We build walking trainers to order for single rehabilitation clinics.
We need a lower-limb walking exoskeleton with a driven hip, knee and ankle on each leg. The patient keeps his balance with crutches and a helper.

1. Volume: 30 a year.
2. Wearers: 1.55 to 1.90 m tall, up to 100 kg, hips 340 to 400 mm wide, 120 to 180 mm from back to hip joint. Their weight goes through their own legs, at times onto one foot.
3. Fitting: leg length is reset between patients by hand, without tools. The pelvis may need a hex key, but no screw may come out.
4. Motion: hip 15° back to 90° forward, knee straight to 90°, ankle 15° each way, all at 100°/s.
5. Help at every joint: 25 N m steadily, 55 N m for short peaks.
6. If power fails or the helper stops the machine, each hip and knee must hold 40 N m and not fold.
7. The helper walks behind, steadies the machine by two grips, and may push one with 200 N. He must reach the stop control from there.
8. Two hours of slow walking without mains.
9. At most 18 kg, ready to walk. Worn, it passes an 800 mm doorway. Between sessions it hangs on our stand, whose hook is 10 mm thick and 50 mm wide.
10. Patients wear their own flat shoes, up to 80 mm wide at the heel. The toes must be free to bend.
11. Indoor use, with sweat and daily wiping. No cable may run in the open, where clothes or crutches could catch it.
12. Our workshop is a precision-mechanics shop with two fitters. Thirty machines don't justify large moulding tools.

The designer's answer:

**What the patient's legs ask for**

1. **Lengths.** Thigh and shank each measure about 0.245 of body height, so 1.55 to 1.90 m asks for about 380 to 466 mm. I give both links 360 to 480 mm in 10 mm steps, which is never more than 5 mm wrong.

2. **Loads.** The worst driving torque is 55 N m. The helper's 200 N acts 190 mm above the cross tube of his grips, which makes 38 N m. One foot carries 1,000 N, but shoe, footplate and tread pass it straight to the floor. The links carry the joints' torques, not this weight.

**Six drives, one barrel**

3. **Motors at the joints.** Cables from motors on the back would lighten the legs. On a 40 mm pulley radius, though, 55 N m means 1,375 N in each cable, with friction that changes at every bend. I put a drive on each joint axis.

4. **Motor and gear.** A flat 100 W motor gives 0.22 N m. Through a 160:1 strain wave gear at 80 % that is 0.22 × 160 × 0.8 = 28 N m. A 100:1 gear would give 17.6 N m, too little. At 8 A the peak would be 8 × 0.0535 × 160 × 0.8 = 54.8 N m, 0.2 short of the target. I allow 9 A: 9 × 0.0535 × 160 × 0.8 = 61.6 N m, so that even a gear of 72 % reaches 55 N m. The controller caps the torque there by the strain gauges. The gear's limit is 76 N m.

5. **Output.** One sealed crossed roller ring, 50 × 66 × 8 mm, takes radial load and tilt in 8 mm of length. A spaced pair of ball bearings would lengthen the barrel, and the barrels set the machine's width. Six M5 screws on a 38 mm circle hold the arm. At 8 kN each and a friction of 0.15 they carry 6 × 8,000 × 0.15 × 0.019 = 137 N m.

6. **End stops.** An ear on the arm meets a polyurethane buffer 0.5° past the range. At 55 N m the force is 55 / 0.034 = 1,620 N on 16 × 5.7 mm, or 18 MPa. If the buffer is crushed or lost, a metal nose stops the ear 4.5° further on.

7. **Sensing.** A belt turns a potentiometer 90/36 = 2.5 times as fast as the joint. The longest range, 120°, uses 300° of its 340°. Strain gauges on both edges of the housing's lug read the torque.

**Staying up without power**

8. **Brakes at hips and knees.** Shorting the motor through a 2.5 ohm resistor only damps it: 0.0535² / 2.5 × 160² = 29 N m s/rad, so 40 N m would fold a knee at roughly 78°/s. A brake on the output would have to hold all 40 N m itself. On the motor shaft a 0.35 N m spring-applied disc holds 0.35 × 160 = 56 N m. The resistors stay, to slow the joint while the springs close.

9. **None at the ankles.** With hips and knees held, the ankles can't fold the wearer, and free soles settle flat.

**Legs that change length by hand**

10. **Bar in a channel.** A friction clamp can slip, and its setting has to be read again for each patient. I use a 35 × 6 mm 7075 bar with 13 holes and a spring plunger with a lever. At 55 N m the weakest row of holes, with a section modulus of about 970 mm³, has about 57 MPa. At 480 mm the bar still runs 59 mm deep between acetal liners.

11. **Cuffs.** The knee's 28 N m acts on the thigh cuff 126 mm away: 28 / 0.126 = 222 N at every step. A thin plastic shell alone would flex, so 7075 bands under the straps lead the force to the link. Each of the two thigh bands takes about half, which bends it with 111 × 0.086 = 9.5 N m. At 4 mm thickness the 21.5 mm of metal beside a screw hole would have 166 MPa, more than the 160 or so that 7075 bears for good. The thigh bands are 6 mm thick, which brings it down to 74 MPa. Their tips are 20 mm wide, as with 10 mm the outer rivet's hole would leave only 9 mm of metal. The shank bands are 4 mm thick and have about 78 MPa; 2.5 mm would give about 200 MPa.

12. **Feet.** The footplate is 4 mm 5052-H32, which takes a 10 mm bend. 6061-T6 would need about 15 mm. The plate ends at the ball of the longest foot, and the toe is rubber. Film switches under heel and ball tell the controller which foot stands.

**A pelvis that fits and doesn't twist**

13. **Closed tubes.** In gait the hips twist the frame in opposite directions. A flat bar as high as the 45 × 20 × 2 mm rear beam, with as much metal, would twist about 18 times as far as the plain tube. Box-tube side arms slide in this beam for width, and through the hip rails for depth.

14. **Grips.** One bent tube, 25 × 2 mm, makes both handles. Two posts straddle tube and beam, so that the push doesn't bend the 3 mm back plate. A cross pin in each stops the tube from turning. The stop button is on the pack's left wall, near the left grip.

**Wires through turning joints**

15. A 6 mm bundle runs from board to board. It rolls in a U round each hip and knee motor, and in another inside each telescope. The barrels' cable slots are 7.6 mm wide, too narrow for more than a fingertip. A moving joint could crush that fingertip, so a safe slot is still missed: stiff rubber lips must close it round the cable. Their section and fixing are to be worked out. Whether they keep a finger out and still let the cable travel, with 0.8 mm free on each side of it, is to be tested.

**Making thirty a year**

- Milled or turned 7075 and 6061: housings, hubs, bars, channels, rails. Inside corners get cutter radii, and the housings' bearing and gear seats are held to H6.
- Laser-cut sheet: back plate, closing plates, bands, footplates. Footplates are drilled after bending.
- Tube: side arms and handle bar are bent in the softer T4 temper, then aged.
- Sintered PA12: covers with 1.2 mm walls, backpack with 1.5 mm. They need no tool, and clips and posts grow with the wall.
- Moulded: only the stop buffer, 12 a machine, in a small two-plate tool.
- ABS cuff shells are formed hot. Foam and webbing are cut.
- Bought: motors, gears, bearings, brakes, plungers, buckles, ratchet straps, battery.

**Assembly and service**

- Build the six drives on the bench. Lift each brake with a bench supply while its disc finds the shaft.
- Build the back frame with boards, tray and battery, then bolt each hip drive between rail and upright.
- Bolt knee and ankle drives to their channels, lay these over the bars, and close them with plates.
- Add the feet and lay the cables. Sweep every joint at both ends of the length setting before the covers go on.
- Add covers and cuffs, then the backpack shell, back pads and belts. Connect the battery and close the lid. Test that each hip and knee holds 40 N m.
- Joint caps peel off to reach the screws in the covers' domes. The battery comes out behind the pack's lid.

**Check against the brief**

1. No large moulding tools: met. Whether two fitters can build thirty a year: to be tested on the first machine.
2. Wearers: link and frame sizes met. Links 360 to 480 mm, hip pads 323 to 423 mm apart, back pad to hip axis 111 to 191 mm. The harness on the shortest and tallest wearers, and one foot under 1,000 N: to be tested.
3. Fitting: met. Plungers set the legs by hand. Knobs and hex keys set the pelvis, with screws only slackened. The back pads must be peeled off to set the width, and in a narrow, shallow frame the lower one's wings fold against the hip pads, and must be cut shorter.
4. Motion: hip −20 to 100°, knee 0 to 100°, ankle ±20°, met. Speed is 147°/s unloaded and about 120°/s at 18 V; under load it is to be tested. A blow on a stop at full speed would overload the gear, so the controller allows 100°/s within 15° of an end.
5. Torque: 28 N m steady against 25, by the motor's rating and a gear of 80 %. Under the closed covers this isn't shown: the motor's heat there is to be worked out, then tested. The peak works out at 61.6 N m at 9 A, capped at 55 N m: met on paper, and to be measured.
6. Holding: 56 N m, met on paper; the brake's data are to be confirmed. I estimate that a joint caught at full speed gives about 13° before it holds, which is to be tested. Without power the machine stays locked, and helpers must unstrap the patient. He could fall then, so a safe way down is still missed: a small reserve battery and a hold-to-run button must lift the brakes in short pulses, while helpers lower him onto a chair. Their circuit, which must work with the drives cut off, their place and the length of the pulses are to be worked out. How fast he sinks, and whether the brakes still catch him in a deep bend, is to be tested.
7. Push of 200 N: to be tested. The corner where each post grips the beam is its weak spot, whose stress must be worked out first. Stop within reach: met, about 100 mm from the left grip.
8. Two hours: met on paper, to be tested. With 4 Ah cells it would be 266 Wh / 125 W = 2.1 h, but only with the battery run flat; with a reserve, about 1.8 h. The battery has 5 Ah cells of the same size, and so 333 Wh: 1.8 × 5 / 4 = 2.25 h with the same reserve. That is a new pack: below 2 / 2.25 = 89 % of its capacity it falls short and must be replaced.
9. Mass: my budget was 14 kg, but the parts add up to about 16.3 kg. That leaves 1.7 kg for the reserve battery, lips, gaiters, stronger bands and adjustable footplates, which aren't in the sum. Their mass is to be worked out, and the machine weighed. Width at the widest setting is 673 mm, met. The 92 × 12 mm slot at the top of the back plate takes the hook, met.
10. Shoes: the heel cup is 95 mm wide inside, for 80 mm: met. Free toes: missed for short feet. The stiff plate ends 208 mm from the cup's rear wall, where a 1.90 m wearer has the ball of his foot: 0.72 × 0.152 × 1,900 = 208 mm. At 1.55 m it lies at 170 mm. The plate's front must be made adjustable by hand; how is still to be found.
11. Sweat and wiping: to be tested. Open cables: missed at the ankles, where a short lead shows between barrel and foot. A fabric gaiter fixed to both must enclose it, and still let the ankle move 20° each way. Its cut and its fixings are to be worked out.

Two more faults stay open. At the shortest thigh setting the cable bends to about 4.5 mm radius, tighter than I like; a wider path for its loop must be found. The cuff bands need an endurance test before a patient walks in them. If one broke, the cuff's second band would be overloaded and the patient's leg could come loose: the lower thigh band alone would take 28 / 0.078 = 359 N and have about 240 MPa, beyond its fatigue limit, and at the drive's peak about 470 MPa, close to where 7075 yields. Thigh and shank need stronger bands, each able to carry its cuff alone; their size is to be worked out.

The model that follows doesn't have the lips of the cable slots, the reserve battery with its button, or the ankles' gaiters, nor the changes to footplates, pad wings, bands and cable loop. I hold back its release until it has them all.

design.py (build123d, millimetres) builds the pieces and their assembly, and ends with product, the parts list, where each made piece names the folder of its shop programs. Its other words: bodies: what moves as one, the first standing still; joins: how the copies of a body hold; joints: a tree, each at 0 in the pose drawn; stops: copies that meet at the end of a range; couples: gears, screws, belts and cables; order: each copy with the way it comes from, and how far; show: about six seconds of the product at work; slings: cloth or cord fast to two bodies; carries: the load of its use; yearly: how many are made in a year; spec: the ratings, loads, sizes and flows of such a product; drives: what moves each axis; balances: it walks, flies, swims or balances; harnesses: wires and cables with their ends, holds and runs, cut to length; tolerances: datums, sizes and fits that matter, by piece. Part 1 of 5:

FILE: design.py
"""Lower-limb walking exoskeleton with a driven hip, knee and ankle on each leg.

The wearer faces -x and has his left side at -y. Drive and link pieces are built in the joint's frame:
Z is the axis and points outward, Y runs up the link, and Z = 0 is the inner face of the output arm.
Pelvic pieces are built about the middle of the hip axis, foot pieces about the floor under the ankle.
"""
import functools
import math

from build123d import *


# ---------------------------------------------------------------- skeleton
THIGH, SHANK, ANKLE_HEIGHT, HALF_WIDTH = 420, 420, 115, 215
LINK_MIN, LINK_MAX, LINK_STEP = 360, 480, 10
POSE = {"left": {"hip": 0, "knee": 0, "ankle": 0}, "right": {"hip": 31, "knee": 23, "ankle": 8}}
RANGE = {"hip": (-20, 100), "knee": (0, 100), "ankle": (-20, 20)}
STOP_GAP, BUFFER_ARC, BUFFER_GIVE = 0.5, 16, 4.5  # degrees: from the end of a range to its buffer, along the buffer, and on until metal meets metal
RATIO, BRAKED = 160, ("hip", "knee")  # the joints that hold the wearer up have a holding brake

# ---------------------------------------------------------------- screws
PITCH = {2.5: 0.45, 3: 0.5, 4: 0.7, 5: 0.8, 6: 1, 8: 1.25}
CLEAR = {2.5: 2.9, 3: 3.4, 4: 4.5, 5: 5.5, 6: 6.6, 8: 9}
WASHERS = {3: (3.2, 7, 0.5), 4: (4.3, 9, 0.8), 8: (8.4, 16, 1.6)}  # ISO 7089: bore, outside, thickness
SINK = 2.24  # ISO 10642: head over thread
PILOT = 2.3  # for a 2.9 tapping screw in nylon
CLINCH_HOLE = 4.2  # for a self-clinching nut M3
LEAD_IN, BLIND_THREAD = 0.4, 7

# ---------------------------------------------------------------- drive, from the wearer outward
DISC_D, DISC_T, DISC_WALL, DISC_EDGE, JOINT_PAD_T, BAR_PAD_T = 80, 11, 1.4, 3, 6, 10
BAR_W, BAR_T = 35, 6
BAR_HEAD_D, EAR_D, EAR_ANGLE, EAR_ROOT, NECK_HOLE, NECK_HOLE_D = 51, 90, 45, 3, (0, -34), 14
OUTPUT_PCD, OUTPUT_PILOT, DOWEL_D, DOWEL_SLIP, DOWEL_SEAT = 38, 16, 4, 4.1, 3.98
CLAMP_T, RING_D, RING_PCD, STOP_D, STOP_SEAT, STOP_L, STOP_DEPTH = 3, 88, 78, 5, 4.98, 20, 6.5
NIP, STOP_BOSS_D, STOP_BOSS_Z, STOP_SUPPORT, SCREW_LOBE_D, BLEND = 0.2, 8.6, 6.3, 5.05, 8, 5.5
STOP_T, STOP_BLOCK_D, STOP_PINS, BUFFER_BORE, BUFFER_D = 6, 91, (70, 90), 52, 84  # the pins' angles count from the end of the range
BEARING_BORE, BEARING_D, BEARING_Z, BEARING_W = 50, 66, 14, 8  # crossed roller ring RA5008
INNER_SHOULDER_D, OUTER_SHOULDER_D, THROAT_D = 53.5, 61, 56.5
LUG_W, LUG_TOP, LUG_END, LUG_SEAT, LUG_COUNTERBORE = 38, BEARING_Z + BEARING_W, 112, 19, 9
FLEX_Z, FLEX_PCD, FLEX_BOSS_D, FLEX_BOSS_T = 25, 24, 31, 3
GEAR_D, GEAR_Z, GEAR_W, GEAR_PCD, WAVE_BORE, WAVE_PCD = 70, 33, 6, 62, 20, 26  # strain wave set CSD-20
GEAR_TOP = GEAR_Z + GEAR_W
HOUSING_D, BASE_D, HOUSING_TOP, FLANGE_D, FLANGE_T, FLANGE_PCD = 73, 76, 47, 83, 2, 76
FLANGE_TOP, SPIGOT_Z, FLANGE_FLOOR, FLANGE_WEB_Z, GREASE_Z = HOUSING_TOP + FLANGE_T, 42.5, 46.5, 48, 24
PILOT_PLAY = 0.01  # of each pilot between motor shaft and circular spline
MOTOR_D, MOTOR_Z, MOTOR_L, MOTOR_PCD, MOTOR_PILOT, SHAFT_D = 60, 52, 40, 34, 22, 8
STUB_L, STUB_FLATS, STUB_PLAY = 5, 6, 0.1  # the motor's rear shaft, on which the brake's disc floats
SEAL_D, SEAL_W, CORD, GROOVE_W, GROOVE_DEPTH = MOTOR_PILOT, 4, 1.5, 2, 1.15
HUB_RING_Z, FLANGE_RING_Z = 18, 45  # O-rings
GUARD_D, GUARD_WALL, GUARD_EAVE, GUARD_CROWN_D, GUARD_CROWN_T, GUARD_POST_Z, GUARD_POST_L, GUARD_EAR_T = 65, 1.2, 94, 28, 2, 102, 7.5, 2
GUARD_RIBS, GUARD_RIB_D, GUARD_RIB_TOP, LEAD_NOTCH_W, LEAD_NOTCH_Z = 6, 2, 62, 22, MOTOR_Z + 10
BRAKE_D, BRAKE_BORE, BRAKE_Z, BRAKE_TOP, BRAKE_PCD, BRAKE_THREAD, BRAKE_LEAD_Z = 46, 28, 93, 102, 41, 4.5, 99.5  # the holding brake
BRAKE_PLATE_T, BRAKE_DISC_D, BRAKE_DISC_T, BRAKE_HUB_D, BRAKE_LIFT = 0.8, 36, 1.4, 12, 0.1
CARRIER_D, CARRIER_BORE, CARRIER_FOOT_D, CARRIER_CROWN_D, CARRIER_TOP = 64, 62.4, 65, 50, 103.5
CARRIER_PLAY, CARRIER_SPIGOT_Z, BRAKE_SEAT_Z, VENT_D, VENT_W, VENT_Z, SIGHT_D = 0.03, 50.5, 101, 56, 8, 96, 10
BELT_PITCH, HUB_TEETH, POT_TEETH, POT_Y, POT_FLAT, BELT_Z, BELT_W = 2, 90, 36, 58.5, 2.5, 7, 3  # GT2
POT_BUSH_D, POT_BUSH_L, POT_PITCH, POT_HOLE, POT_PEG, POT_PEG_ANGLE, POT_PEG_D, POT_PEG_HOLE = 10, 10, 0.75, 10.9, 8, 45, 2, 2.1  # the bush has room to set the belt
POT_SPOT_D, POT_SEAT, POT_WASHER_T, POT_NUT_T, POT_HUB_TOP = 20, BEARING_Z + 1, 0.5, 2, 11.6
GAUGE_Y, GAUGE_Z, GAUGE_T = 57, BEARING_Z + BEARING_W / 2, 0.6  # on both edges of the lug, where side bending strains nothing

# ---------------------------------------------------------------- links
CHANNEL_W, CHANNEL_FROM, CHANNEL_TO, CHANNEL_WEB_Z, SLIDE_PLAY, SLIDE_W = 49, 73, 260, 9, 0.15, 36
CHANNEL_WAISTS = [(87, 105), (144, 165), (183, 203), (221, 235)]
LINER_T, LINER_L, LINER_Y, LINER_PLAY = 1.5, 120, 193, 0.1
PLUNGER_Y, PLUNGER_D, PLUNGER_PIN, PLUNGER_STROKE, PLUNGER_TOP, INDEX_D = 245, 12, 6, 8, 60, 6.1
BAR_L, BAR_FLOOR, SLIDE_PIN = 286, 2, (10, -280)
PLATE_T, BLOCK_PLATE_T = 2, 1.5
JOINT_BOARD, JOINT_BOARD_Y, HIP_BOARD, BOARD_T, SPACER_L = (47, 66), 198, (52, -3.5), 1.6, 5
RESISTOR, RESISTOR_Y, RESISTOR_HOLE_Y, RESISTOR_PITCH, RESISTOR_PAD_Y = (15.8, 20.7, 5), -37, -52.4, 10.2, -29  # a TO-247 case, from the board's middle

# ---------------------------------------------------------------- covers
COVER_WALL, COVER_RIM, COVER_TOP, CAP_D = 1.2, -5, 108, 38
# Along the link: place, half width at the rim and at the shoulder, shoulder height, half width and height of the crown, the corner's control point.
COVER_ROWS = [(0, 48, 45, 72, 20, 108, 44, 108), (12, 47, 44, 66, 16, 108, 42, 108), (22, 46, 43, 57, 10, 108, 38, 108),
              (31, 44.5, 42, 49, 7, 105, 32, 105), (38, 43, 41, 44, 6, 98, 25, 98), (43, 42, 40.5, 41, 7, 88, 22, 88),
              (49, 41, 40, 40, 10, 80, 24, 80), (57, 40, 39, 39, 15, 72, 28, 70), (69, 38.5, 38, 38, 19, 63, 30, 59),
              (86, 37, 37, 37, 22, 56, 31, 52), (112, 35.5, 35.5, 36, 23, 50, 31, 46), (165, 33, 33, 35, 22, 47, 29, 43),
              (262, 30, 30, 34, 20, 44, 26, 40)]
SLEEVE_WALL, SLEEVE_RIM, SLEEVE_WINDOW, SLEEVE_WINDOW_W = 1.2, 1, 105, 20
SLEEVE_ROWS = [(-226, 27, 27, 32, 18, 41, 23, 37), (-102, 27, 27, 32, 18, 41, 23, 37), (-88, 27, 27, 33, 18, 43.5, 24, 39.5),
               (-76, 27.5, 27.5, 38, 19, 49, 25, 45), (-63, 28, 28, 47, 20, 58, 26, 55), (-52, 29, 29, 58, 21, 69, 27, 66)]
ARM_SLOT_Z, ARM_SWEEP, BUS_SLOT_Z, FOOT_SLOT_Z, CABLE_SLOT_W = 7, 31, 56, 27, 7.6
# The cable's slot in each barrel: its height, its two ends and the slit by which the cable is laid in, in degrees from below toward flexion.
# The bus's slit lies beyond its travel, so that it can't catch there.
CABLE_SLOTS = {"hip": (BUS_SLOT_Z, -58, 92, -54), "knee": (BUS_SLOT_Z, -38, 92, -34), "ankle": (FOOT_SLOT_Z, -62, -12, -30)}
INNER_COVER_T, INNER_COVER_SEAT, COLLAR_SPAN, COLLAR_T, COLLAR_LIP, BAR_PAD_SPAN = 9, 6.4, (-73, -53), 3, 9, (-99, -74)
BLOCK_FRONT, BLOCK_REAR, BLOCK_BOTTOM, BLOCK_TOP, BLOCK_FACE, NECK_W = 38, 90, 50, 130, 66, 64
SERVICE_PORT, SERVICE_D, BLOCK_PILLAR_L, BLOCK_RECESS = (0, 81), 12, 55, (55, 71, 32, 52)

# ---------------------------------------------------------------- cuffs
SHELL_T, CUFF_PAD_T, WEBBING_T = 1.5, 6, 1.5
# The band under each strap: its thickness, its width at the bracket and at the tip, and the angles between which it narrows
CUFF_BANDS = {"thigh": dict(band_t=6, band_w=26, band_tip=20, taper=(10, 42)), "shank": dict(band_t=4, band_w=30, band_tip=14, taper=(30, 68))}
CUFF_BAND_REACH = 68
BRACKET_T, BRACKET_W, BRACKET_L, BRACKET_EAR, BRACKET_SPAN, BRACKET_SCREW = 6, 37, 10, 3, 51, 13
BUCKLE_BAR, BUCKLE_BAR_D, FOLD_RAMP, LAYER = 10, 3, 35, WEBBING_T + 0.1  # the bar's place from a buckle's end, and how the webbing comes back from it
SEWN_FOLD, STRAP_TAIL = 1.5, 130  # a sewn end is folded back by so many widths; a free end lets its strap out by 100
# Radius inside the shell, its lower edge above the joint and its height; angles from the link.
CUFFS = {"thigh": dict(radius=82, low=54, height=150, finger=54, notch=54, tips=(108, 122), strap=30, rows=(24, 120), rivets=(22, 36),
                       keeper=(74, 90), buckle=116, buckle_l=62, slider=158, pad=(-10, 160), pad_tip=72, pad_gap=26, spare=(15, 26), **CUFF_BANDS["thigh"]),
         "shank": dict(radius=60, low=106, height=124, finger=34, notch=56, tips=(98, 98), strap=25, rows=(18, 106), rivets=(26, 46),
                       keeper=(78, 94), buckle=122, buckle_l=48, slider=172, pad=(-22, 140), pad_tip=76, pad_gap=20, spare=(), **CUFF_BANDS["shank"])}
BRACKET_ROWS = {link: [c["low"] + z for z in c["rows"]] for link, c in CUFFS.items()}

# ---------------------------------------------------------------- feet
TREAD_T, FOOTPLATE_T, INSOLE_T, HEEL_HEIGHT, FOOT_BEND_R = 3, 4, 2, 60, 10  # a wide bend, as it carries the ankle's torque
FOOT_HALF = 60  # over the flanges; the ankle arm lies on the outer one
HEEL_X, TOE_X, BALL_X, SOLE_HALF = 64, -222, -147, 50
FLANGE_SPAN, FLANGE_LOW, FLANGE_RELIEF, TAB_W, TAB_TOP, TONGUE_W, TONGUE_TOP, PIVOT_Z = (-134, 28), (24, 28), 4, 22, 35, 38, 60, 26
FOOT_STRAPS = {"instep": dict(x=-47, rise=38, lean=24), "toe": dict(x=-112, rise=11, lean=15)}
FOOT_STRAP_W, FOOT_STRAP_T, LADDER_LIFT, RATCHET_ANGLE = 22, 3, 5, 62
FOOTBED_END, CUP_WALL = -127, 2.5
SWITCH_D, SWITCH_T, SWITCH_ROOM, FLAP_W, FLAP_L, PIP_D, PIP_H = 18, 0.4, (28, 0.7), 24, 20, 12, 0.3
TAIL_W, TAIL_ANGLE, TAIL_END, TAIL_SIDE, TAIL_L = 6, 35, 57, {"heel": -4, "toe": 3}, {"heel": 40, "toe": 200}
TAIL_COVER_END, TAIL_COVER_W, TAIL_COVER_H, TAIL_NECK = 60, 23, 24, 55

# ---------------------------------------------------------------- pelvis
UPRIGHT_W, UPRIGHT_T, UPRIGHT_TOP, KNOB_Z, KNOB_D = 38, 8, 275, 250, 70
ARM_H, ARM_T, ARM_WALL, ARM_R, ARM_END, ARM_NOSE, ARM_PLAY, ARM_WAY = 40, 15, 2, 56, 54, 46, 0.4, 62  # a box tube
DEPTH_TRAVEL, WIDTH_TRAVEL = 80, (-38, 12)  # the frame stands at its deepest; each side's width counts from where it stands
RAIL_Z, RAIL_SPAN, RAIL_T, RAIL_H, RAIL_BACK, RAIL_LIP_FROM, RAIL_COVER_T, RAIL_SUNK = 92, (-20, 87), 4.5, 55, 3, 43, 3, 0.2
GIB_T, GIB_TAB, DEPTH_SCREW_X, DEPTH_SCREW_L = 2, 8, (53.5, 76.5), 10
ARM_Z = RAIL_Z + (GIB_T + ARM_PLAY) / 2  # the gib lifts the arm against the rail's upper lip
NUT_STRIP_W, NUT_STRIP_T, STRIP_PITCH, RAIL_CLIP = 12, 4, 30, (68, 26)
BACK_X, BACK_T, BACK_LINER_T = 211, 3, 0.5
BACK_FACE = BACK_X + BACK_T
BEAM_L, BEAM_H, BEAM_DEPTH, BEAM_WALL, BOX_CORNER = 226, 45, 20, 2, 0.3  # a square-cornered box tube, in which the side arms slide
WIDTH_BOLTS, WIDTH_ROWS = (62, 62 + STRIP_PITCH), (-11.5, 11.5)
BELLOWS_W, BELLOWS_H, BELLOWS_X, BELLOWS_Y, BELLOWS_R, BELLOWS_FOLDS = 42, 70, 228, 251, 74, 19
BAND_H, BAND_T, BAND_R, BAND_END, BAND_CORNER, BAND_TICKS = 45, 1.5, 70, 42, 12, range(30, 131, 20)
BAND_TIP_L, BAND_TIP_WALL = 8, 1.5
HANDLE_D, HANDLE_WALL, HANDLE_R = 25, 2, 56
SADDLE_Y, SADDLE_END, SADDLE_TOP, SADDLE_H, SADDLE_DEEP, SADDLE_T = 81, 28, 32, 32, 36, 12
SADDLE_SCREW, BEAM_SCREW_Z, SADDLE_THREAD, CROSS_PIN_D, CROSS_PIN_L = 21, 28.5, 11, 8, SADDLE_H + BACK_T
HANDLE_Y, HANDLE_X, HANDLE_Z, HANDLE_KNEE, HANDLE_TOP, GRIP_D, GRIP_L = 200, 300, 180, 270, 450, 32, 160
PACK_BOTTOM, PACK_RIDGE, PACK_TOP, PACK_HALF, PACK_TOP_HALF, PACK_WALL, LID_T = 54, 165, 400, 125, 76, 1.5, 1.5
PACK_X = (298, 324, 272)  # rear face at the bottom, the ridge and the top
CARRY_TOP, PILLAR_Y, PILLAR_Z, PILLAR_L, PILLAR_THREAD = 424, 92, 128, 90, 12
BATTERY, BATTERY_X, BATTERY_Z, TRAY_WALL = (66, 134, 75), 244, 138, 2  # 6S3P of 21700 cells
POWER_BOARD, POWER_BOARD_Z, MAIN_BOARD, MAIN_BOARD_Z = (90, 56), 305, (56, 44), 364
PANEL = {"stop": (252, 338), "switch": (262, 292), "charge": (274, 252)}  # on the left wall, by the helper's hand
STOP_WALL, STOP_PAD, STOP_RIB = 4, 22, 10  # the wall round the stop button takes a slap
PAD_T, BELT_WIDTH, BUCKLE_L = 20, 50, 80
WAIST_Z, WAIST_TILT, CHEST_Z = 164, 20, 225
SHOULDER_START, SHOULDER_HEADING = (44, 359), 17
BELT_SLEEVE, BELT_SLEEVE_NOSE = (48, 72, 2), 10
STRAP_CLAMP, CLAMP_PITCH = (14, 52, 3), 30
# The wearer's back, shoulder and chest: a point, the normal's lean over the shoulder and to the side, the strap's radius.
SHOULDER_FACES = [((210, 55, 450), 42, 4, 50), ((60, 90, 592), 90, 31, 70), ((-50, 60, 530), 148, 29, 60), ((-104, 0, 415), 174, 0, 60)]


# ================================================================ hole patterns and features
def polar(d, angles):
    """Points on a circle; angles count from straight down the link."""
    return [(d / 2 * math.sin(math.radians(a)), -d / 2 * math.cos(math.radians(a))) for a in angles]


def bolt_circle(d, count, first=0):
    return polar(d, [first + 360 * k / count for k in range(count)])


def both(points):
    """Each point and its mirror image across the middle."""
    return [(s * x, y) for x, y in points for s in (-1, 1)]


def stop_pattern(angles):
    """One housing serves every joint: it has the holes of a stop block for each end of each range, on both sides."""
    return polar(RING_PCD, sorted({s * (abs(end) + a) % 360 for r in RANGE.values() for end in r for a in angles for s in (-1, 1)}))


STOP_SCREW = [sum(STOP_PINS) / 2]
STOP_HOLES, STOP_SCREWS = stop_pattern(STOP_PINS), stop_pattern(STOP_SCREW)
RING_HOLES = both(polar(RING_PCD, (16, 54, 126, 154)))
OUTPUT_HOLES, OUTPUT_DOWELS = bolt_circle(OUTPUT_PCD, 6), bolt_circle(OUTPUT_PCD, 2, 90)
FLEX_HOLES, GEAR_HOLES = bolt_circle(FLEX_PCD, 9), bolt_circle(GEAR_PCD, 12)  # the faces of a CSD-20 set
WAVE_HOLES, MOTOR_HOLES, FLANGE_HOLES = bolt_circle(WAVE_PCD, 3, 30), bolt_circle(MOTOR_PCD, 3), bolt_circle(FLANGE_PCD, 4)
GUARD_HOLES, CAP_SCREWS, BRAKE_HOLES = FLANGE_HOLES[1::2], both([(10, 0)]), bolt_circle(BRAKE_PCD, 3)
LUG_HOLES, LUG_DOWELS = both([(13, 80), (13, 104)]), both([(13, RAIL_Z)])
POT_PEGS = polar(2 * POT_PEG, [POT_PEG_ANGLE])
POT_PEG_HOLES = [(x, POT_Y + y) for x, y in POT_PEGS]
INDEX_HOLES = [(0, PLUNGER_Y - length) for length in range(LINK_MIN, LINK_MAX + 1, LINK_STEP)]
PLATE_SCREW_X, PLATE_END_SCREW = 21.8, 244
PLATE_SCREWS = both([(PLATE_SCREW_X, y) for y in sorted(sum(BRACKET_ROWS.values(), [PLATE_END_SCREW]))])
COVER_SCREWS, INNER_COVER_SCREWS = both([(31, 72), (29.5, 106)]), both([(16, 50)])
BRIDGE_Y, BRIDGE_Z, BRIDGE_LOW = 115, 43, 36
BRIDGE_SCREWS, BRIDGE_BUS = both([(21.4, BRIDGE_Y)]), (21.4, 22.5)
SLEEVE_SCREWS, ANCHOR_AT, HORN_SCREW = [(-11, -92), (0, -92)], (12, -88), (0, -63)
JOINT_BOARD_HOLES, POWER_BOARD_HOLES, MAIN_BOARD_HOLES = both([(15, -14), (15, 29)]), both([(41, -24), (41, 24)]), both([(24, -18), (24, 18)])
BOARD_BOSSES, RESISTOR_SCREW = [(x, JOINT_BOARD_Y + y) for x, y in JOINT_BOARD_HOLES], [(0, JOINT_BOARD_Y + RESISTOR_HOLE_Y)]
FOOT_SCREWS, FOOT_DOWELS, FOOT_DOWEL_SEAT = both([(9, 30), (9, 48)]), [(0, 23), (0, 54)], 4.98  # along the foot, above the floor
BLOCK_SCREWS, BLOCK_PLATE_SCREWS = [(-40, 58), (-52, 124)], [(0, RAIL_Z), (0, 120)]
PACK_SCREWS, LID_SCREWS, TRAY_SCREWS = both([(116, 145), (79, 345)]), both([(98, 186), (60, 376)]), both([(55, 146), (55, 205)])


def bore(points, d, z0, z1, plane=Plane.XY, mode=Mode.SUBTRACT):
    with Locations(plane), Locations([(x, y, (z0 + z1) / 2) for x, y in points]):
        Cylinder(d / 2, abs(z1 - z0), mode=mode)


def boss(points, d, z0, z1, plane=Plane.XY):
    bore(points, d, z0, z1, plane, Mode.ADD)


def countersink(points, d, hole, z, into, plane=Plane.XY):
    """A 90 degree cone, d across at the face z; into is the way of the material."""
    depth = (d - hole) / 2
    with Locations(plane), Locations([(x, y, z + into * depth / 2) for x, y in points]):
        Cone(*(d / 2, hole / 2)[::into], depth, mode=Mode.SUBTRACT)


def block(x0, x1, y0, y1, z0, z1, mode=Mode.ADD):
    with Locations(((x0 + x1) / 2, (y0 + y1) / 2, (z0 + z1) / 2)):
        Box(abs(x1 - x0), abs(y1 - y0), abs(z1 - z0), mode=mode)


def slab(sketch, z0, z1, mode=Mode.ADD, plane=Plane.XY):
    extrude(plane.offset(z0) * sketch, amount=z1 - z0, dir=plane.z_dir, mode=mode)


def outline(points, radius=0):
    with BuildSketch() as sketch:
        turning = sum(a[0] * b[1] - a[1] * b[0] for a, b in zip(points, [*points[1:], points[0]]))
        Polygon(*(points if turning > 0 else points[::-1]), align=None)
        if radius:
            fillet(sketch.vertices(), radius)
    return sketch.sketch


def symmetric(points):
    """A closed outline from its right half."""
    return [*points, *[(-x, y) for x, y in points[::-1]]]


def oblong(x0, x1, y0, y1, radius=0):
    return outline([(x0, y0), (x1, y0), (x1, y1), (x0, y1)], radius)


def slot(a, b, width):
    with BuildSketch() as sketch:
        SlotCenterPoint(((a[0] + b[0]) / 2, (a[1] + b[1]) / 2), b, width)
    return sketch.sketch


def turned(profile, mode=Mode.ADD):
    """A body of revolution about Z from (diameter, z) corners."""
    revolve(Plane.XZ * outline([(d / 2, z) for d, z in profile]), Axis.Z, mode=mode)


def sector(r0, r1, z0, z1, a0, a1, mode=Mode.ADD, radius=0):
    """A part of a ring about Z, between two angles from +X."""
    revolve(Rot(0, 0, a0) * (Plane.XZ * oblong(r0, r1, z0, z1, radius)), Axis.Z, a1 - a0, mode=mode)


def trace_path(points, width, radius):
    """A strip of even width along straights, with bends of that middle radius."""
    with BuildSketch() as sketch:
        with BuildLine() as path:
            FilletPolyline(*points, radius=radius)
        trace(path.line, line_width=width)
    return sketch.sketch


CENTRE = [(0, 0)]
CLIP_LIP, CLIP_MOUTH, CLIP_GRIP = 0.55, 0.7, 0.96  # in diameters of its cable: how far a clip reaches past its middle, its mouth and its bore


def clip_seat(d, length, plane):
    """The bore of a cable clip along the plane's Z, with a flared mouth toward its Y."""
    throat = math.sqrt(CLIP_GRIP ** 2 - CLIP_MOUTH ** 2) / 2
    bore(CENTRE, CLIP_GRIP * d, -length / 2, length / 2, plane)
    slab(outline(symmetric([(CLIP_MOUTH * d / 2, 0), (CLIP_MOUTH * d / 2, (throat + 0.04) * d), (0.55 * d, (CLIP_LIP + 0.1) * d)])), -length / 2, length / 2, Mode.SUBTRACT, plane)


# ================================================================ drive: made pieces
def housing_base(lug=True):
    """A ring with a lobe round each pin and screw, blended for the cutter."""
    with BuildSketch() as sketch:
        Circle(BASE_D / 2 + BLEND)
        with Locations(RING_HOLES + FLANGE_HOLES[:lug]):
            Circle(SCREW_LOBE_D / 2 + BLEND)
        if lug:
            with Locations(STOP_HOLES):
                Circle((RING_D - RING_PCD) / 2 + BLEND)
            add(oblong(-LUG_W / 2 - BLEND, LUG_W / 2 + BLEND, 0, LUG_END + BLEND, 5 + BLEND))
        else:
            add(stop_bosses(RING_D - RING_PCD + 2 * BLEND))
        offset(amount=-BLEND)
    return sketch.sketch


def housing_wall():
    with BuildSketch() as sketch:
        Circle(HOUSING_D / 2)
        with Locations(FLANGE_HOLES):
            Circle((FLANGE_D - FLANGE_PCD) / 2)
        fillet([v for v in sketch.vertices() if abs(math.hypot(v.X, v.Y) - HOUSING_D / 2) < 0.01], 6)
    return sketch.sketch


def housing_grease_room():
    """The room round the flexspline, between the bosses that carry the circular spline."""
    with BuildSketch() as sketch:
        Circle(GEAR_D / 2 - 0.4)
        with Locations(GEAR_HOLES):
            Circle(3, mode=Mode.SUBTRACT)
        offset(amount=-3.5)
        offset(amount=3.5)
    return sketch.sketch


def lug_window():
    return slot((0, LUG_HOLES[0][1]), (0, LUG_HOLES[-1][1] - 3), 14)


def make_joint_housing():
    with BuildPart() as part:
        slab(housing_base(), BEARING_Z, LUG_TOP)
        slab(housing_wall(), LUG_TOP, HOUSING_TOP)
        # Bearing seat, shoulder, throat and the pilot of the circular spline
        turned([(0, BEARING_Z), (BEARING_D + 2 * LEAD_IN, BEARING_Z), (BEARING_D, BEARING_Z + LEAD_IN), (BEARING_D, LUG_TOP), (OUTER_SHOULDER_D, LUG_TOP),
                (OUTER_SHOULDER_D, LUG_TOP + 0.5), (THROAT_D, LUG_TOP + 0.5), (THROAT_D, GEAR_Z), (GEAR_D, GEAR_Z), (GEAR_D, HOUSING_TOP - LEAD_IN),
                (GEAR_D + 2 * LEAD_IN, HOUSING_TOP), (0, HOUSING_TOP)], Mode.SUBTRACT)
        slab(housing_grease_room(), GREASE_Z, GEAR_Z, Mode.SUBTRACT)
        slab(lug_window(), BEARING_Z, LUG_TOP, Mode.SUBTRACT)
        bore(RING_HOLES, 3, BEARING_Z, LUG_TOP)
        bore(STOP_HOLES, STOP_SEAT, BEARING_Z, BEARING_Z + STOP_DEPTH)
        bore(STOP_HOLES, STOP_D - 0.2, BEARING_Z, BEARING_Z + STOP_DEPTH + 0.6)
        for holes, top in ((GEAR_HOLES, GEAR_Z), (FLANGE_HOLES, HOUSING_TOP)):
            bore(holes, 3, top - BLIND_THREAD, top)
            bore(holes, 3 - PITCH[3], top - BLIND_THREAD - 3 * PITCH[3], top)
        bore([(0, POT_Y)], POT_HOLE, BEARING_Z, LUG_TOP)  # the potentiometer's bush, its nut and its peg
        bore([(0, POT_Y)], POT_SPOT_D, BEARING_Z, POT_SEAT)
        bore(POT_PEG_HOLES, POT_PEG_HOLE, BEARING_Z, LUG_TOP)
        bore(LUG_HOLES, CLEAR[5], BEARING_Z, LUG_TOP)
        bore(LUG_HOLES, LUG_COUNTERBORE, LUG_SEAT, LUG_TOP)
        bore(LUG_DOWELS, DOWEL_SLIP, BEARING_Z, LUG_TOP)
    return part.part


CLAMP_FACE, CLAMP_LAND_D, CLAMP_BACK = BEARING_Z - NIP - CLAMP_T, BEARING_D - 0.4, BEARING_Z - NIP


def stop_bosses(width=STOP_BOSS_D):
    """They carry the stop pins down to the stop blocks; the belt passes on both sides of the upper one."""
    with BuildSketch() as sketch:
        for first, last in ((STOP_PINS[0], 180 - STOP_PINS[0]), (STOP_PINS[0] - 180, -STOP_PINS[0]), [RANGE["knee"][1] + a for a in STOP_PINS]):
            with BuildLine(mode=Mode.PRIVATE):
                arc = CenterArc((0, 0), RING_PCD / 2, first - 90, last - first)
            SlotArc(arc, width)
    return sketch.sketch


def make_bearing_clamp_ring():
    """Its land presses the bearing's outer ring before its back can meet the housing."""
    with BuildPart() as part:
        slab(housing_base(lug=False), CLAMP_FACE, CLAMP_BACK)
        boss(CENTRE, CLAMP_LAND_D, CLAMP_BACK, BEARING_Z)
        bore(CENTRE, OUTER_SHOULDER_D, CLAMP_FACE, BEARING_Z)
        slab(stop_bosses(), STOP_BOSS_Z, CLAMP_FACE)
        bore(STOP_HOLES, STOP_SUPPORT, STOP_BOSS_Z, BEARING_Z)
        bore(STOP_SCREWS, 3, STOP_BOSS_Z, BEARING_Z)
        bore(RING_HOLES, CLEAR[3], CLAMP_FACE, BEARING_Z)
        countersink(RING_HOLES, 3 * SINK, CLEAR[3], CLAMP_FACE, 1)
    return part.part


BUFFER_FACE = EAR_ANGLE + STOP_GAP
BUFFER_SEAT, STOP_NOSE = BUFFER_FACE + BUFFER_ARC, BUFFER_FACE + BUFFER_GIVE


def stop_block_outline():
    first, last = STOP_PINS
    with BuildSketch() as sketch:
        with BuildLine():
            rim = CenterArc((0, 0), STOP_BLOCK_D / 2, STOP_NOSE - 90, last - STOP_NOSE)
            nose = CenterArc((0, 0), BUFFER_D / 2 + 0.5, STOP_NOSE - 90, BUFFER_SEAT - STOP_NOSE)
            end = JernArc(rim @ 1, rim % 1, (STOP_BLOCK_D - RING_PCD) / 2, 150)
            Polyline(end @ 1, *polar(BUFFER_BORE + 0.5, (first, BUFFER_SEAT)), nose @ 1)
            Line(nose @ 0, rim @ 0)
        make_face()
    return sketch.sketch


def make_stop_block():
    """Backs a buffer. Its nose stops the arm's ear if the buffer is crushed or lost. Turned over, it serves the other way."""
    screw = polar(RING_PCD, STOP_SCREW)
    with BuildPart() as part:
        slab(stop_block_outline(), -STOP_T / 2, STOP_T / 2)
        bore(polar(RING_PCD, STOP_PINS), STOP_SUPPORT, -STOP_T / 2, STOP_T / 2)
        bore(screw, CLEAR[3], -STOP_T / 2, STOP_T / 2)
        for s in (-1, 1):
            countersink(screw, 3 * SINK, CLEAR[3], s * STOP_T / 2, -s)
    return part.part


def make_stop_buffer():
    """Polyurethane of 60 Shore D. The drive's 28 and 55 N m press it with 9 and 18 MPa, and it gives 1.1 and 2.4 degrees."""
    with BuildPart() as part:
        sector(BUFFER_BORE / 2, BUFFER_D / 2, -STOP_T / 2, STOP_T / 2, BUFFER_FACE - 90, BUFFER_SEAT - 90)
        fillet(part.edges().filter_by(Axis.Z).sort_by(Axis.X)[0], EAR_ROOT - 1)
    return part.part


HUB_SEAT, HUB_PILOT, FLEX_PILOT, HUB_BORE, HUB_BORE_END = BEARING_BORE, OUTPUT_PILOT - 0.03, OUTPUT_PILOT - PILOT_PLAY, 14, 22
HUB_FACE, LOCK_PITCH, LOCK_END, LOCK_RELIEF = BAR_T, 0.75, 11.8, 48.8  # the pulley screws on as the lock ring of the bearing
HUB_ARM_SIDE = [(HUB_PILOT - 2 * LEAD_IN, 3), (HUB_PILOT, 3 + LEAD_IN), (HUB_PILOT, HUB_FACE), (HUB_SEAT - 2 * LEAD_IN, HUB_FACE), (HUB_SEAT, HUB_FACE + LEAD_IN),
                (HUB_SEAT, LUG_TOP), (INNER_SHOULDER_D, LUG_TOP)]
HUB_GEAR_SIDE = [(FLEX_PILOT - 2 * LEAD_IN, FLEX_Z + 2), (FLEX_PILOT, FLEX_Z + 2 - LEAD_IN), (FLEX_PILOT, FLEX_Z), (FLEX_BOSS_D, FLEX_Z), (FLEX_BOSS_D, FLEX_Z - 1),
                 (INNER_SHOULDER_D, FLEX_Z - 1)]


def ring_groove(d, z):
    turned([(d - 2 * GROOVE_DEPTH, z - GROOVE_W / 2), (d + 1, z - GROOVE_W / 2), (d + 1, z + GROOVE_W / 2), (d - 2 * GROOVE_DEPTH, z + GROOVE_W / 2)], Mode.SUBTRACT)


HUB_THREAD, HUB_POCKET_D, HUB_POCKET_L, HUB_POCKETS = 9.5, 7, 11, polar(OUTPUT_PCD, (30, 150, 210, 330))
FLEX_THREAD, HUB_GROOVE_W, HUB_GROOVES = 8.5, 6, [(23, HUB_FACE, 12.4), (38, FLEX_Z - 1, 20)]  # a groove in each face: middle diameter, face and floor


def blind_holes(points, d, face, into, depth, tapped=False):
    """Drilled from the face, with the drill's point; into is the way of the material."""
    if tapped:
        bore(points, d, face, face + into * depth)
        d, depth = d - PITCH[d], depth + 3 * PITCH[d]
    bore(points, d, face, face + into * depth)
    with Locations([(x, y, face + into * (depth + 0.15 * d)) for x, y in points]):
        Cone(*(d / 2, 0)[::into], 0.3 * d, mode=Mode.SUBTRACT)


def make_output_hub():
    """Its screw holes are blind and its dowel holes plugged, so that no grease passes the O-ring by."""
    with BuildPart() as part:
        turned([(0, HUB_ARM_SIDE[0][1]), *HUB_ARM_SIDE, *HUB_GEAR_SIDE[::-1], (0, HUB_GEAR_SIDE[0][1])])
        ring_groove(HUB_SEAT, HUB_RING_Z)
        add(ring(LOCK_RELIEF, HUB_SEAT + 1, LOCK_END, LOCK_END + GROOVE_W), mode=Mode.SUBTRACT)
        turned([(0, 0), (HUB_BORE, 0), (HUB_BORE, HUB_BORE_END), (0, HUB_BORE_END + 0.3 * HUB_BORE)], Mode.SUBTRACT)
        blind_holes(OUTPUT_HOLES, 5, HUB_FACE, 1, HUB_THREAD, tapped=True)
        blind_holes(HUB_POCKETS, HUB_POCKET_D, HUB_FACE, 1, HUB_POCKET_L)
        bore(OUTPUT_DOWELS, DOWEL_SEAT, BAR_T, FLEX_Z)
        blind_holes(FLEX_HOLES, 4, FLEX_Z, -1, FLEX_THREAD, tapped=True)
        for d, face, floor in HUB_GROOVES:
            turned([(d - HUB_GROOVE_W, face), (d + HUB_GROOVE_W, face), (d + HUB_GROOVE_W, floor), (d - HUB_GROOVE_W, floor)], Mode.SUBTRACT)
    return part.part


SPIGOT_D, SEAL_Z = GEAR_D - PILOT_PLAY, FLANGE_FLOOR
FLANGE_GEAR_SIDE = [(SPIGOT_D - 2 * LEAD_IN, SPIGOT_Z), (SPIGOT_D, SPIGOT_Z + LEAD_IN), (SPIGOT_D, HOUSING_TOP), (FLANGE_D, HOUSING_TOP)]
CARRIER_SPIGOT_D, MOTOR_SEAT_D, MOTOR_LOBE_W = CARRIER_BORE - CARRIER_PLAY, 27, 9
FLANGE_MOTOR_SIDE = [(MOTOR_PCD + MOTOR_LOBE_W + 1, MOTOR_Z), (MOTOR_PCD + MOTOR_LOBE_W + 1, CARRIER_SPIGOT_Z), (CARRIER_SPIGOT_D - 2 * LEAD_IN, CARRIER_SPIGOT_Z),
                     (CARRIER_SPIGOT_D, CARRIER_SPIGOT_Z - LEAD_IN), (CARRIER_SPIGOT_D, FLANGE_TOP), (FLANGE_D, FLANGE_TOP)]
FLANGE_RECESS = [(65.5, SPIGOT_Z), (65.5, FLANGE_FLOOR), (MOTOR_PILOT + 2 * LEAD_IN, FLANGE_FLOOR), (MOTOR_PILOT, FLANGE_FLOOR + LEAD_IN)]  # one bore for seal and motor, turned with the spigot
FLANGE_MOUTH = [(MOTOR_PILOT + LEAD_IN, MOTOR_Z), (MOTOR_PILOT, MOTOR_Z - LEAD_IN / 2)]


def motor_seat():
    """A ring round the motor's pilot, with a lobe for each screw."""
    with BuildSketch() as sketch:
        Circle(MOTOR_SEAT_D / 2)
        for hole in MOTOR_HOLES:
            add(slot(*CENTRE, hole, MOTOR_LOBE_W))
        fillet([v for v in sketch.vertices() if abs(math.hypot(v.X, v.Y) - MOTOR_SEAT_D / 2) < 0.01 and abs(v.Y) > 0.01], 3.5)
    return sketch.sketch


def flange_pocket():
    with BuildSketch() as sketch:
        Circle(MOTOR_D / 2)
        add(motor_seat(), mode=Mode.SUBTRACT)
    return sketch.sketch


def make_motor_flange():
    """Its outer spigot centres the brake carrier or the guard."""
    with BuildPart() as part:
        turned([*FLANGE_GEAR_SIDE, *FLANGE_MOTOR_SIDE[::-1], *FLANGE_MOUTH, *FLANGE_RECESS[::-1]])
        slab(housing_wall(), SPIGOT_Z, MOTOR_Z, Mode.INTERSECT)
        slab(flange_pocket(), FLANGE_WEB_Z, MOTOR_Z, Mode.SUBTRACT)
        ring_groove(SPIGOT_D, FLANGE_RING_Z)
        bore(FLANGE_HOLES, CLEAR[3], HOUSING_TOP, FLANGE_TOP)
        bore(MOTOR_HOLES, CLEAR[4], FLANGE_FLOOR, MOTOR_Z)
        countersink(MOTOR_HOLES, 4 * SINK, CLEAR[4], FLANGE_FLOOR, 1)
    return part.part


INPUT_HUB = [(WAVE_BORE - PILOT_PLAY - 2 * LEAD_IN, GEAR_Z), (WAVE_BORE - PILOT_PLAY, GEAR_Z + LEAD_IN), (WAVE_BORE - PILOT_PLAY, GEAR_TOP), (32, GEAR_TOP), (32, GEAR_TOP + 3)]
SET_SCREW_Z = GEAR_Z + GEAR_W / 2

def make_input_hub():
    with BuildPart() as part:
        top = INPUT_HUB[-1][1]
        turned([(SHAFT_D, GEAR_Z), *INPUT_HUB, (SHAFT_D + 2 * LEAD_IN, top), (SHAFT_D, top - LEAD_IN)])
        bore(WAVE_HOLES, 3, GEAR_TOP, top)
        bore([(0, SET_SCREW_Z)], 3, 0, WAVE_BORE, Plane.YZ)
    return part.part


def lead_notch():
    """For the motor's leads."""
    return oblong(-LEAD_NOTCH_W / 2, LEAD_NOTCH_W / 2, MOTOR_D / 2 - 10, MOTOR_D / 2 + 10, 5.5)


def make_motor_guard():
    """At the ankles. Keeps the cables off the turning rotor; its conical roof carries the dome of the cover, and a push on the cap."""
    with BuildPart() as part:
        turned([(0, FLANGE_TOP), (GUARD_D, FLANGE_TOP), (GUARD_D, GUARD_EAVE), (GUARD_CROWN_D, GUARD_POST_Z), (0, GUARD_POST_Z)])
        fillet(part.edges().filter_by(GeomType.CIRCLE).sort_by(Axis.Z)[1], 3.5)
        slab(slot(*GUARD_HOLES, 7), FLANGE_TOP, FLANGE_TOP + GUARD_EAR_T)
        room, roof = GUARD_D - 2 * GUARD_WALL, GUARD_POST_Z - GUARD_CROWN_T
        turned([(0, FLANGE_TOP), (room, FLANGE_TOP), (room, GUARD_EAVE - 1.7), (room - 3, GUARD_EAVE - 0.2), (GUARD_CROWN_D, roof), (0, roof)], Mode.SUBTRACT)
        slab(lead_notch(), FLANGE_TOP, LEAD_NOTCH_Z, Mode.SUBTRACT)
        boss(bolt_circle(room, GUARD_RIBS, 30), GUARD_RIB_D, CARRIER_SPIGOT_Z + 0.5, GUARD_RIB_TOP)  # under a push from the side they meet the stator before the wall meets the rotor
        bore(bolt_circle(44, 8, 22.5), 12, GUARD_EAVE, GUARD_POST_Z)  # vents
        bore(GUARD_HOLES, CLEAR[3], FLANGE_TOP, FLANGE_TOP + GUARD_EAR_T)
        boss(CAP_SCREWS, 7, GUARD_POST_Z - GUARD_POST_L, GUARD_POST_Z)
        bore(CAP_SCREWS, PILOT, GUARD_POST_Z - GUARD_POST_L, GUARD_POST_Z)
    return part.part


BRAKE_SEAT_D, FOOT_TOP = BRAKE_D + CARRIER_PLAY, FLANGE_TOP + GUARD_EAR_T
CARRIER_OUTSIDE = [(CARRIER_CROWN_D, CARRIER_TOP), (CARRIER_D, GUARD_EAVE), (CARRIER_D, FOOT_TOP), (FLANGE_D, FOOT_TOP), (FLANGE_D, FLANGE_TOP)]
CARRIER_INSIDE = [(CARRIER_BORE + 2 * LEAD_IN, FLANGE_TOP), (CARRIER_BORE, FLANGE_TOP + LEAD_IN), (CARRIER_BORE, GUARD_EAVE - 0.5), (CARRIER_CROWN_D + 1.4, BRAKE_SEAT_Z),
                  (BRAKE_SEAT_D + LEAD_IN, BRAKE_SEAT_Z), (BRAKE_SEAT_D, BRAKE_SEAT_Z + LEAD_IN / 2), (BRAKE_SEAT_D, BRAKE_TOP)]
VENTS = list(zip(bolt_circle(VENT_D, 6), bolt_circle(CARRIER_D + VENT_W, 6)))  # the one toward the link lets the brake's lead out


def carrier_foot():
    with BuildSketch() as sketch:
        Circle(CARRIER_FOOT_D / 2)
        add(slot(*GUARD_HOLES, 7))
        fillet([v for v in sketch.vertices() if abs(math.hypot(v.X, v.Y) - CARRIER_FOOT_D / 2) < 0.01], 5.5)
    return sketch.sketch


def make_brake_carrier():
    """At hips and knees. Holds the brake true over the rotor, and leads its torque and heat to the flange. It keeps the cables off the rotor, and carries the dome of the cover."""
    with BuildPart() as part:
        turned([(0, CARRIER_TOP), *CARRIER_OUTSIDE, *CARRIER_INSIDE, (0, BRAKE_TOP)])
        slab(carrier_foot(), FLANGE_TOP, CARRIER_TOP, Mode.INTERSECT)
        slab(lead_notch(), FLANGE_TOP, LEAD_NOTCH_Z, Mode.SUBTRACT)
        for vent in VENTS:
            slab(slot(*vent, VENT_W), VENT_Z, CARRIER_TOP, Mode.SUBTRACT)
        bore(GUARD_HOLES, CLEAR[3], FLANGE_TOP, FOOT_TOP)
        bore(BRAKE_HOLES, CLEAR[2.5], BRAKE_TOP, CARRIER_TOP)
        bore(CAP_SCREWS, CLINCH_HOLE, BRAKE_TOP, CARRIER_TOP)
        bore(CENTRE, SIGHT_D, BRAKE_TOP, CARRIER_TOP)  # to see the shaft enter the disc
    return part.part


BUS_CLIP_Z, BUS_CLIP_ANGLE, BUNDLE_D, LEDGE_SPAN, LEDGE_R = 88, 105, 6, (24, 82), 41
GUIDE_R, GUIDE_T, GUIDE_SPAN, BRAKE_LEAD_D = CARRIER_D / 2 + 0.05, 1, (80, BUS_CLIP_Z - BUNDLE_D / 2 - 0.3), 1.9
CLIP_R, BRAKE_CLIP = GUIDE_R + 0.85 + BUNDLE_D / 2, (0, GUIDE_R + GUIDE_T + BRAKE_LEAD_D / 2, sum(GUIDE_SPAN) / 2)


def make_loop_guide():
    """Bonded to the brake carrier. Clip and ledge hold the bus's rolling loop open. Its tongue hooks into a vent, which places it, and leads the brake's wires over that edge."""
    (low, ledge), outer, half, tip = GUIDE_SPAN, GUIDE_R + GUIDE_T, VENT_W / 2 - 0.2, VENT_D / 2 + 1
    with BuildPart() as part:
        sector(GUIDE_R, outer, low, ledge, *swept(1, LEDGE_SPAN[0], 180))
        sector(GUIDE_R, LEDGE_R, ledge - GUARD_WALL, ledge, *swept(1, *LEDGE_SPAN), radius=0.4)
        with Locations(clip := Rot(0, 0, BUS_CLIP_ANGLE - 90)):
            block(GUIDE_R, CLIP_R + CLIP_LIP * BUNDLE_D, -3, 3, BUS_CLIP_Z - 4.2, BUS_CLIP_Z + 4.2)
        clip_seat(BUNDLE_D, 6, Plane(clip * Plane((CLIP_R, 0, BUS_CLIP_Z), x_dir=(0, 0, 1), z_dir=(0, 1, 0)).location))
        slab(outline([(GUIDE_R, low), (outer, low), (outer, GUARD_EAVE + 0.5), (outer - 2, VENT_Z + GUIDE_T), (tip, VENT_Z + GUIDE_T), (tip, VENT_Z), (GUIDE_R - 1.4, VENT_Z), (GUIDE_R, GUARD_EAVE)]),
             -half, half, plane=Plane.YZ)
        block(-BRAKE_LEAD_D / 2 - 1.2, BRAKE_LEAD_D / 2 + 1.2, GUIDE_R, BRAKE_CLIP[1] + CLIP_LIP * BRAKE_LEAD_D, low, ledge)
        clip_seat(BRAKE_LEAD_D, ledge - low, Plane(BRAKE_CLIP))
    return part.part


def make_mirrored_loop_guide():
    return mirrored(make_loop_guide(), Plane.YZ)


def make_joint_disc():
    """A closed, round-edged cap over the arm's screws, whose heads centre it."""
    heads = OUTPUT_PCD + 9
    with BuildPart() as part:
        boss(CENTRE, DISC_D, -DISC_T, -0.6)
        fillet(part.edges().group_by(Axis.Z)[0], DISC_EDGE)
        offset(amount=-DISC_WALL, openings=part.faces().sort_by(Axis.Z)[-1])
        turned([(heads, 1 - DISC_T), (heads + 2, 1 - DISC_T), (heads + 2, -2.5), (BAR_HEAD_D, -1), (BAR_HEAD_D, 0), (heads, 0)])
    return part.part


def make_joint_pad():
    with BuildPart() as part:
        boss(CENTRE, DISC_D - 2 * DISC_EDGE, 0, JOINT_PAD_T)
    return part.part


CAP_PROFILE, CAP_SEAT = [(CAP_D - 2, 2), (CAP_D, 1), (CAP_D, 0)], COVER_TOP - 0.7


def make_joint_cap():
    with BuildPart() as part:
        turned([(0, 0), (0, CAP_PROFILE[0][1]), *CAP_PROFILE])
    return part.part


# ================================================================ drive: bought pieces
def ring(bore_d, d, z0, z1):
    with BuildPart() as part:
        turned([(bore_d, z0), (d, z0), (d, z1), (bore_d, z1)])
    return part.part


def make_bearing_outer_ring():
    return ring(57.1, BEARING_D, BEARING_Z, LUG_TOP)


def make_bearing_inner_ring():
    return ring(BEARING_BORE, 57, BEARING_Z, LUG_TOP)


def make_flexspline():
    with BuildPart() as part:
        turned([(OUTPUT_PILOT + 1, FLEX_Z), (50, FLEX_Z), (50, GEAR_Z), (51.2, GEAR_Z), (51.2, GEAR_TOP), (49, GEAR_TOP), (49, FLEX_Z + 0.6), (FLEX_BOSS_D + 1, FLEX_Z + 0.6),
                (FLEX_BOSS_D + 1, FLEX_Z + FLEX_BOSS_T), (OUTPUT_PILOT, FLEX_Z + FLEX_BOSS_T), (OUTPUT_PILOT, FLEX_Z + 0.5)])
        bore(FLEX_HOLES, CLEAR[4], FLEX_Z, FLEX_Z + FLEX_BOSS_T)
    return part.part


def make_circular_spline():
    with BuildPart() as part:
        add(ring(51.4, GEAR_D - PILOT_PLAY, GEAR_Z, GEAR_TOP))
        bore(GEAR_HOLES, CLEAR[3], GEAR_Z, GEAR_TOP)
    return part.part


def make_wave_generator():
    with BuildPart() as part:
        add(ring(WAVE_BORE, 48.9, GEAR_Z, GEAR_TOP))
        turned([(39, GEAR_TOP - 1), (45, GEAR_TOP - 1), (45, GEAR_TOP), (39, GEAR_TOP)], Mode.SUBTRACT)  # the race of its thin bearing
        countersink(CENTRE, WAVE_BORE + 1, WAVE_BORE, GEAR_TOP, -1)
        bore(WAVE_HOLES, CLEAR[3], GEAR_Z, GEAR_TOP)
        countersink(WAVE_HOLES, 3 * SINK, CLEAR[3], GEAR_Z, 1)
    return part.part


def make_motor_stator():
    with BuildPart() as part:
        boss(CENTRE, MOTOR_PILOT - PILOT_PLAY, MOTOR_Z - 1.5, MOTOR_Z)
        boss(CENTRE, MOTOR_D, MOTOR_Z, MOTOR_Z + 11)
        boss(CENTRE, 26, MOTOR_Z + 11, MOTOR_Z + MOTOR_L - 5)
        with PolarLocations(18, 12):  # wound poles
            block(-6.5, 6.5, -3, 3, MOTOR_Z + 15, MOTOR_Z + MOTOR_L - 6)
        block(-9, 9, 20, GUARD_D / 2, MOTOR_Z + 1, MOTOR_Z + 8)  # lead outlet
        bore(CENTRE, SHAFT_D + 0.04, MOTOR_Z - 2, MOTOR_Z + MOTOR_L)
        bore(MOTOR_HOLES, 4, MOTOR_Z, MOTOR_Z + 8)
    return part.part


def stub_section(play=0):
    with BuildSketch() as sketch:
        Circle((SHAFT_D + play) / 2)
        Rectangle(STUB_FLATS + play, 2 * SHAFT_D, mode=Mode.INTERSECT)
    return sketch.sketch


def make_motor_rotor():
    with BuildPart() as part:
        top = MOTOR_Z + MOTOR_L
        turned([(0, GEAR_Z), (SHAFT_D - 1, GEAR_Z), (SHAFT_D - PILOT_PLAY, GEAR_Z + 0.5), (SHAFT_D - PILOT_PLAY, top - 3), (50.4, top - 3), (50.4, MOTOR_Z + 13), (MOTOR_D, MOTOR_Z + 13),
                (MOTOR_D, top - 1), (MOTOR_D - 2, top), (0, top)])
        block(SHAFT_D / 2 - 0.5, SHAFT_D, -SHAFT_D, SHAFT_D, GEAR_Z, GEAR_TOP + 4, Mode.SUBTRACT)  # flat
        slab(stub_section(), top, top + STUB_L)
        chamfer(part.edges().group_by(Axis.Z)[-1], LEAD_IN)
    return part.part


def make_holding_brake():
    """Springs in its magnet press the armature on the disc, and the disc on the plate; 24 V draws the armature back."""
    plate = BRAKE_Z + BRAKE_PLATE_T
    armature = plate + BRAKE_DISC_T + BRAKE_LIFT
    with BuildPart() as part:
        turned([(BRAKE_BORE, BRAKE_Z), (BRAKE_D, BRAKE_Z), (BRAKE_D, BRAKE_TOP - 0.2), (BRAKE_D - 0.4, BRAKE_TOP), (BRAKE_BORE, BRAKE_TOP)])
        bore(CENTRE, BRAKE_D, plate, armature)
        boss(bolt_circle(BRAKE_PCD, 3, 60), 3.5, plate, armature)  # pillars
        bore(BRAKE_HOLES, 2.5, BRAKE_TOP - BRAKE_THREAD, BRAKE_TOP)
    return part.part


def make_brake_disc():
    """Lined on both faces. It floats along the shaft, whose flats drive it."""
    face, top = BRAKE_Z + BRAKE_PLATE_T + BRAKE_LIFT / 2, MOTOR_Z + MOTOR_L + STUB_L - LEAD_IN
    with BuildPart() as part:
        boss(CENTRE, BRAKE_DISC_D, face, face + BRAKE_DISC_T)
        boss(CENTRE, BRAKE_HUB_D, BRAKE_Z, top)
        slab(stub_section(STUB_PLAY), BRAKE_Z, top, Mode.SUBTRACT)
        chamfer(part.faces().sort_by(Axis.Z)[0].inner_wires()[0].edges(), LEAD_IN)
    return part.part


def make_stop_pin():
    return make_standard(f"ISO2338 {STOP_D + 0.01}x{STOP_L}")


def make_shaft_seal():
    with BuildPart() as part:
        turned([(SHAFT_D, 0), (SHAFT_D + 2, 0), (SHAFT_D + 3, 1.8), (SEAL_D - 2.4, 1.8), (SEAL_D - 2.4, 0), (SEAL_D, 0), (SEAL_D, SEAL_W), (SHAFT_D + 1, SEAL_W)])
    return part.part


def make_o_ring(bore_d):
    with BuildPart() as part:
        Torus((bore_d + CORD) / 2, CORD / 2)
    return part.part


def tip_diameter(teeth):
    return teeth * BELT_PITCH / math.pi - 0.5


def pulley_grooves(teeth, z0, z1):
    bore(bolt_circle(tip_diameter(teeth) - 0.3, teeth), 1.15, z0, z1)


def make_hub_pulley():
    with BuildPart() as part:
        low, top = BELT_Z - 0.2, BELT_Z + BELT_W + 0.5
        turned([(HUB_SEAT, low), (tip_diameter(HUB_TEETH), low), (tip_diameter(HUB_TEETH), top), (INNER_SHOULDER_D, top), (INNER_SHOULDER_D, BEARING_Z),
                (HUB_SEAT + 0.2, BEARING_Z), (HUB_SEAT + 0.2, LOCK_END), (HUB_SEAT, LOCK_END)])
        pulley_grooves(HUB_TEETH, low, top)
    return part.part


def make_sensor_pulley():
    with BuildPart() as part:
        low, top = BELT_Z - 0.5, BELT_Z + BELT_W + 0.5
        turned([(6, low), (tip_diameter(POT_TEETH), low), (tip_diameter(POT_TEETH), top), (13, top), (13, POT_HUB_TOP), (6, POT_HUB_TOP)])
        pulley_grooves(POT_TEETH, low, top)
        for z in (low, top - 0.4):  # flanges keep the belt on
            add(ring(13, tip_diameter(POT_TEETH) + 2.5, z, z + 0.4))
        block(POT_FLAT, 4, -3, 3, low, POT_HUB_TOP)  # D-bore
    return part.part


def belt_run(more):
    big, small = tip_diameter(HUB_TEETH) / 2 + more, tip_diameter(POT_TEETH) / 2 + more
    rise = (big - small) / POT_Y
    out = math.sqrt(1 - rise ** 2)
    with BuildSketch() as sketch:
        with BuildLine():
            a, b = (big * out, big * rise), (small * out, POT_Y + small * rise)
            Line(a, b)
            ThreePointArc(b, (0, POT_Y + small), (-b[0], b[1]))
            Line((-b[0], b[1]), (-a[0], a[1]))
            ThreePointArc((-a[0], a[1]), (0, -big), a)
        make_face()
    return sketch.sketch


def make_sensor_belt():
    with BuildPart() as part:
        slab(belt_run(0.65), BELT_Z, BELT_Z + BELT_W)
        slab(belt_run(0), BELT_Z, BELT_Z + BELT_W, Mode.SUBTRACT)
    return part.part


def make_potentiometer():
    """Its peg clocks it in the lug. It swings about the peg until the belt is just taut, and a nut on a toothed washer holds it there."""
    with BuildPart() as part:
        end = LUG_TOP - POT_BUSH_L
        turned([(6.06, end), (POT_BUSH_D, end), (POT_BUSH_D, LUG_TOP), (22, LUG_TOP), (22, LUG_TOP + 12), (0, LUG_TOP + 12), (0, LUG_TOP + 6), (6.06, LUG_TOP + 6)])
        boss(POT_PEGS, POT_PEG_D, LUG_TOP - 2, LUG_TOP)
    return part.part


def make_toothed_washer():
    return ring(POT_BUSH_D + 0.2, 15, 0, POT_WASHER_T)


def make_brake_resistor():
    """About the middle of its board's underside. Its legs are cranked up to pads there; the metal under it is its heat sink."""
    (width, length, height), leg = RESISTOR, 0.8
    with BuildPart() as part:
        block(-width / 2, width / 2, RESISTOR_Y - length, RESISTOR_Y, -SPACER_L, height - SPACER_L)
        bore([(0, RESISTOR_HOLE_Y)], 3.6, -SPACER_L, height - SPACER_L)
        crank = [(RESISTOR_Y, 2.4 - SPACER_L), (RESISTOR_Y + 3, 2.4 - SPACER_L), (RESISTOR_Y + 5, -leg), (RESISTOR_PAD_Y + 2, -leg)]
        for x in (-RESISTOR_PITCH / 2, RESISTOR_PITCH / 2):
            slab(outline([*crank, *[(y, z + leg) for y, z in crank[::-1]]]), x - 0.75, x + 0.75, plane=Plane.YZ)
    return part.part


def make_potentiometer_shaft():
    with BuildPart() as part:
        boss(CENTRE, 6, BELT_Z - 0.5, LUG_TOP + 5.9)
        block(POT_FLAT, 4, -3, 3, 0, POT_HUB_TOP, Mode.SUBTRACT)
    return part.part


def make_strain_gauge_bridge():
    with BuildPart() as part:
        block(-3, 3, -6, 6, 0, GAUGE_T)
    return part.part
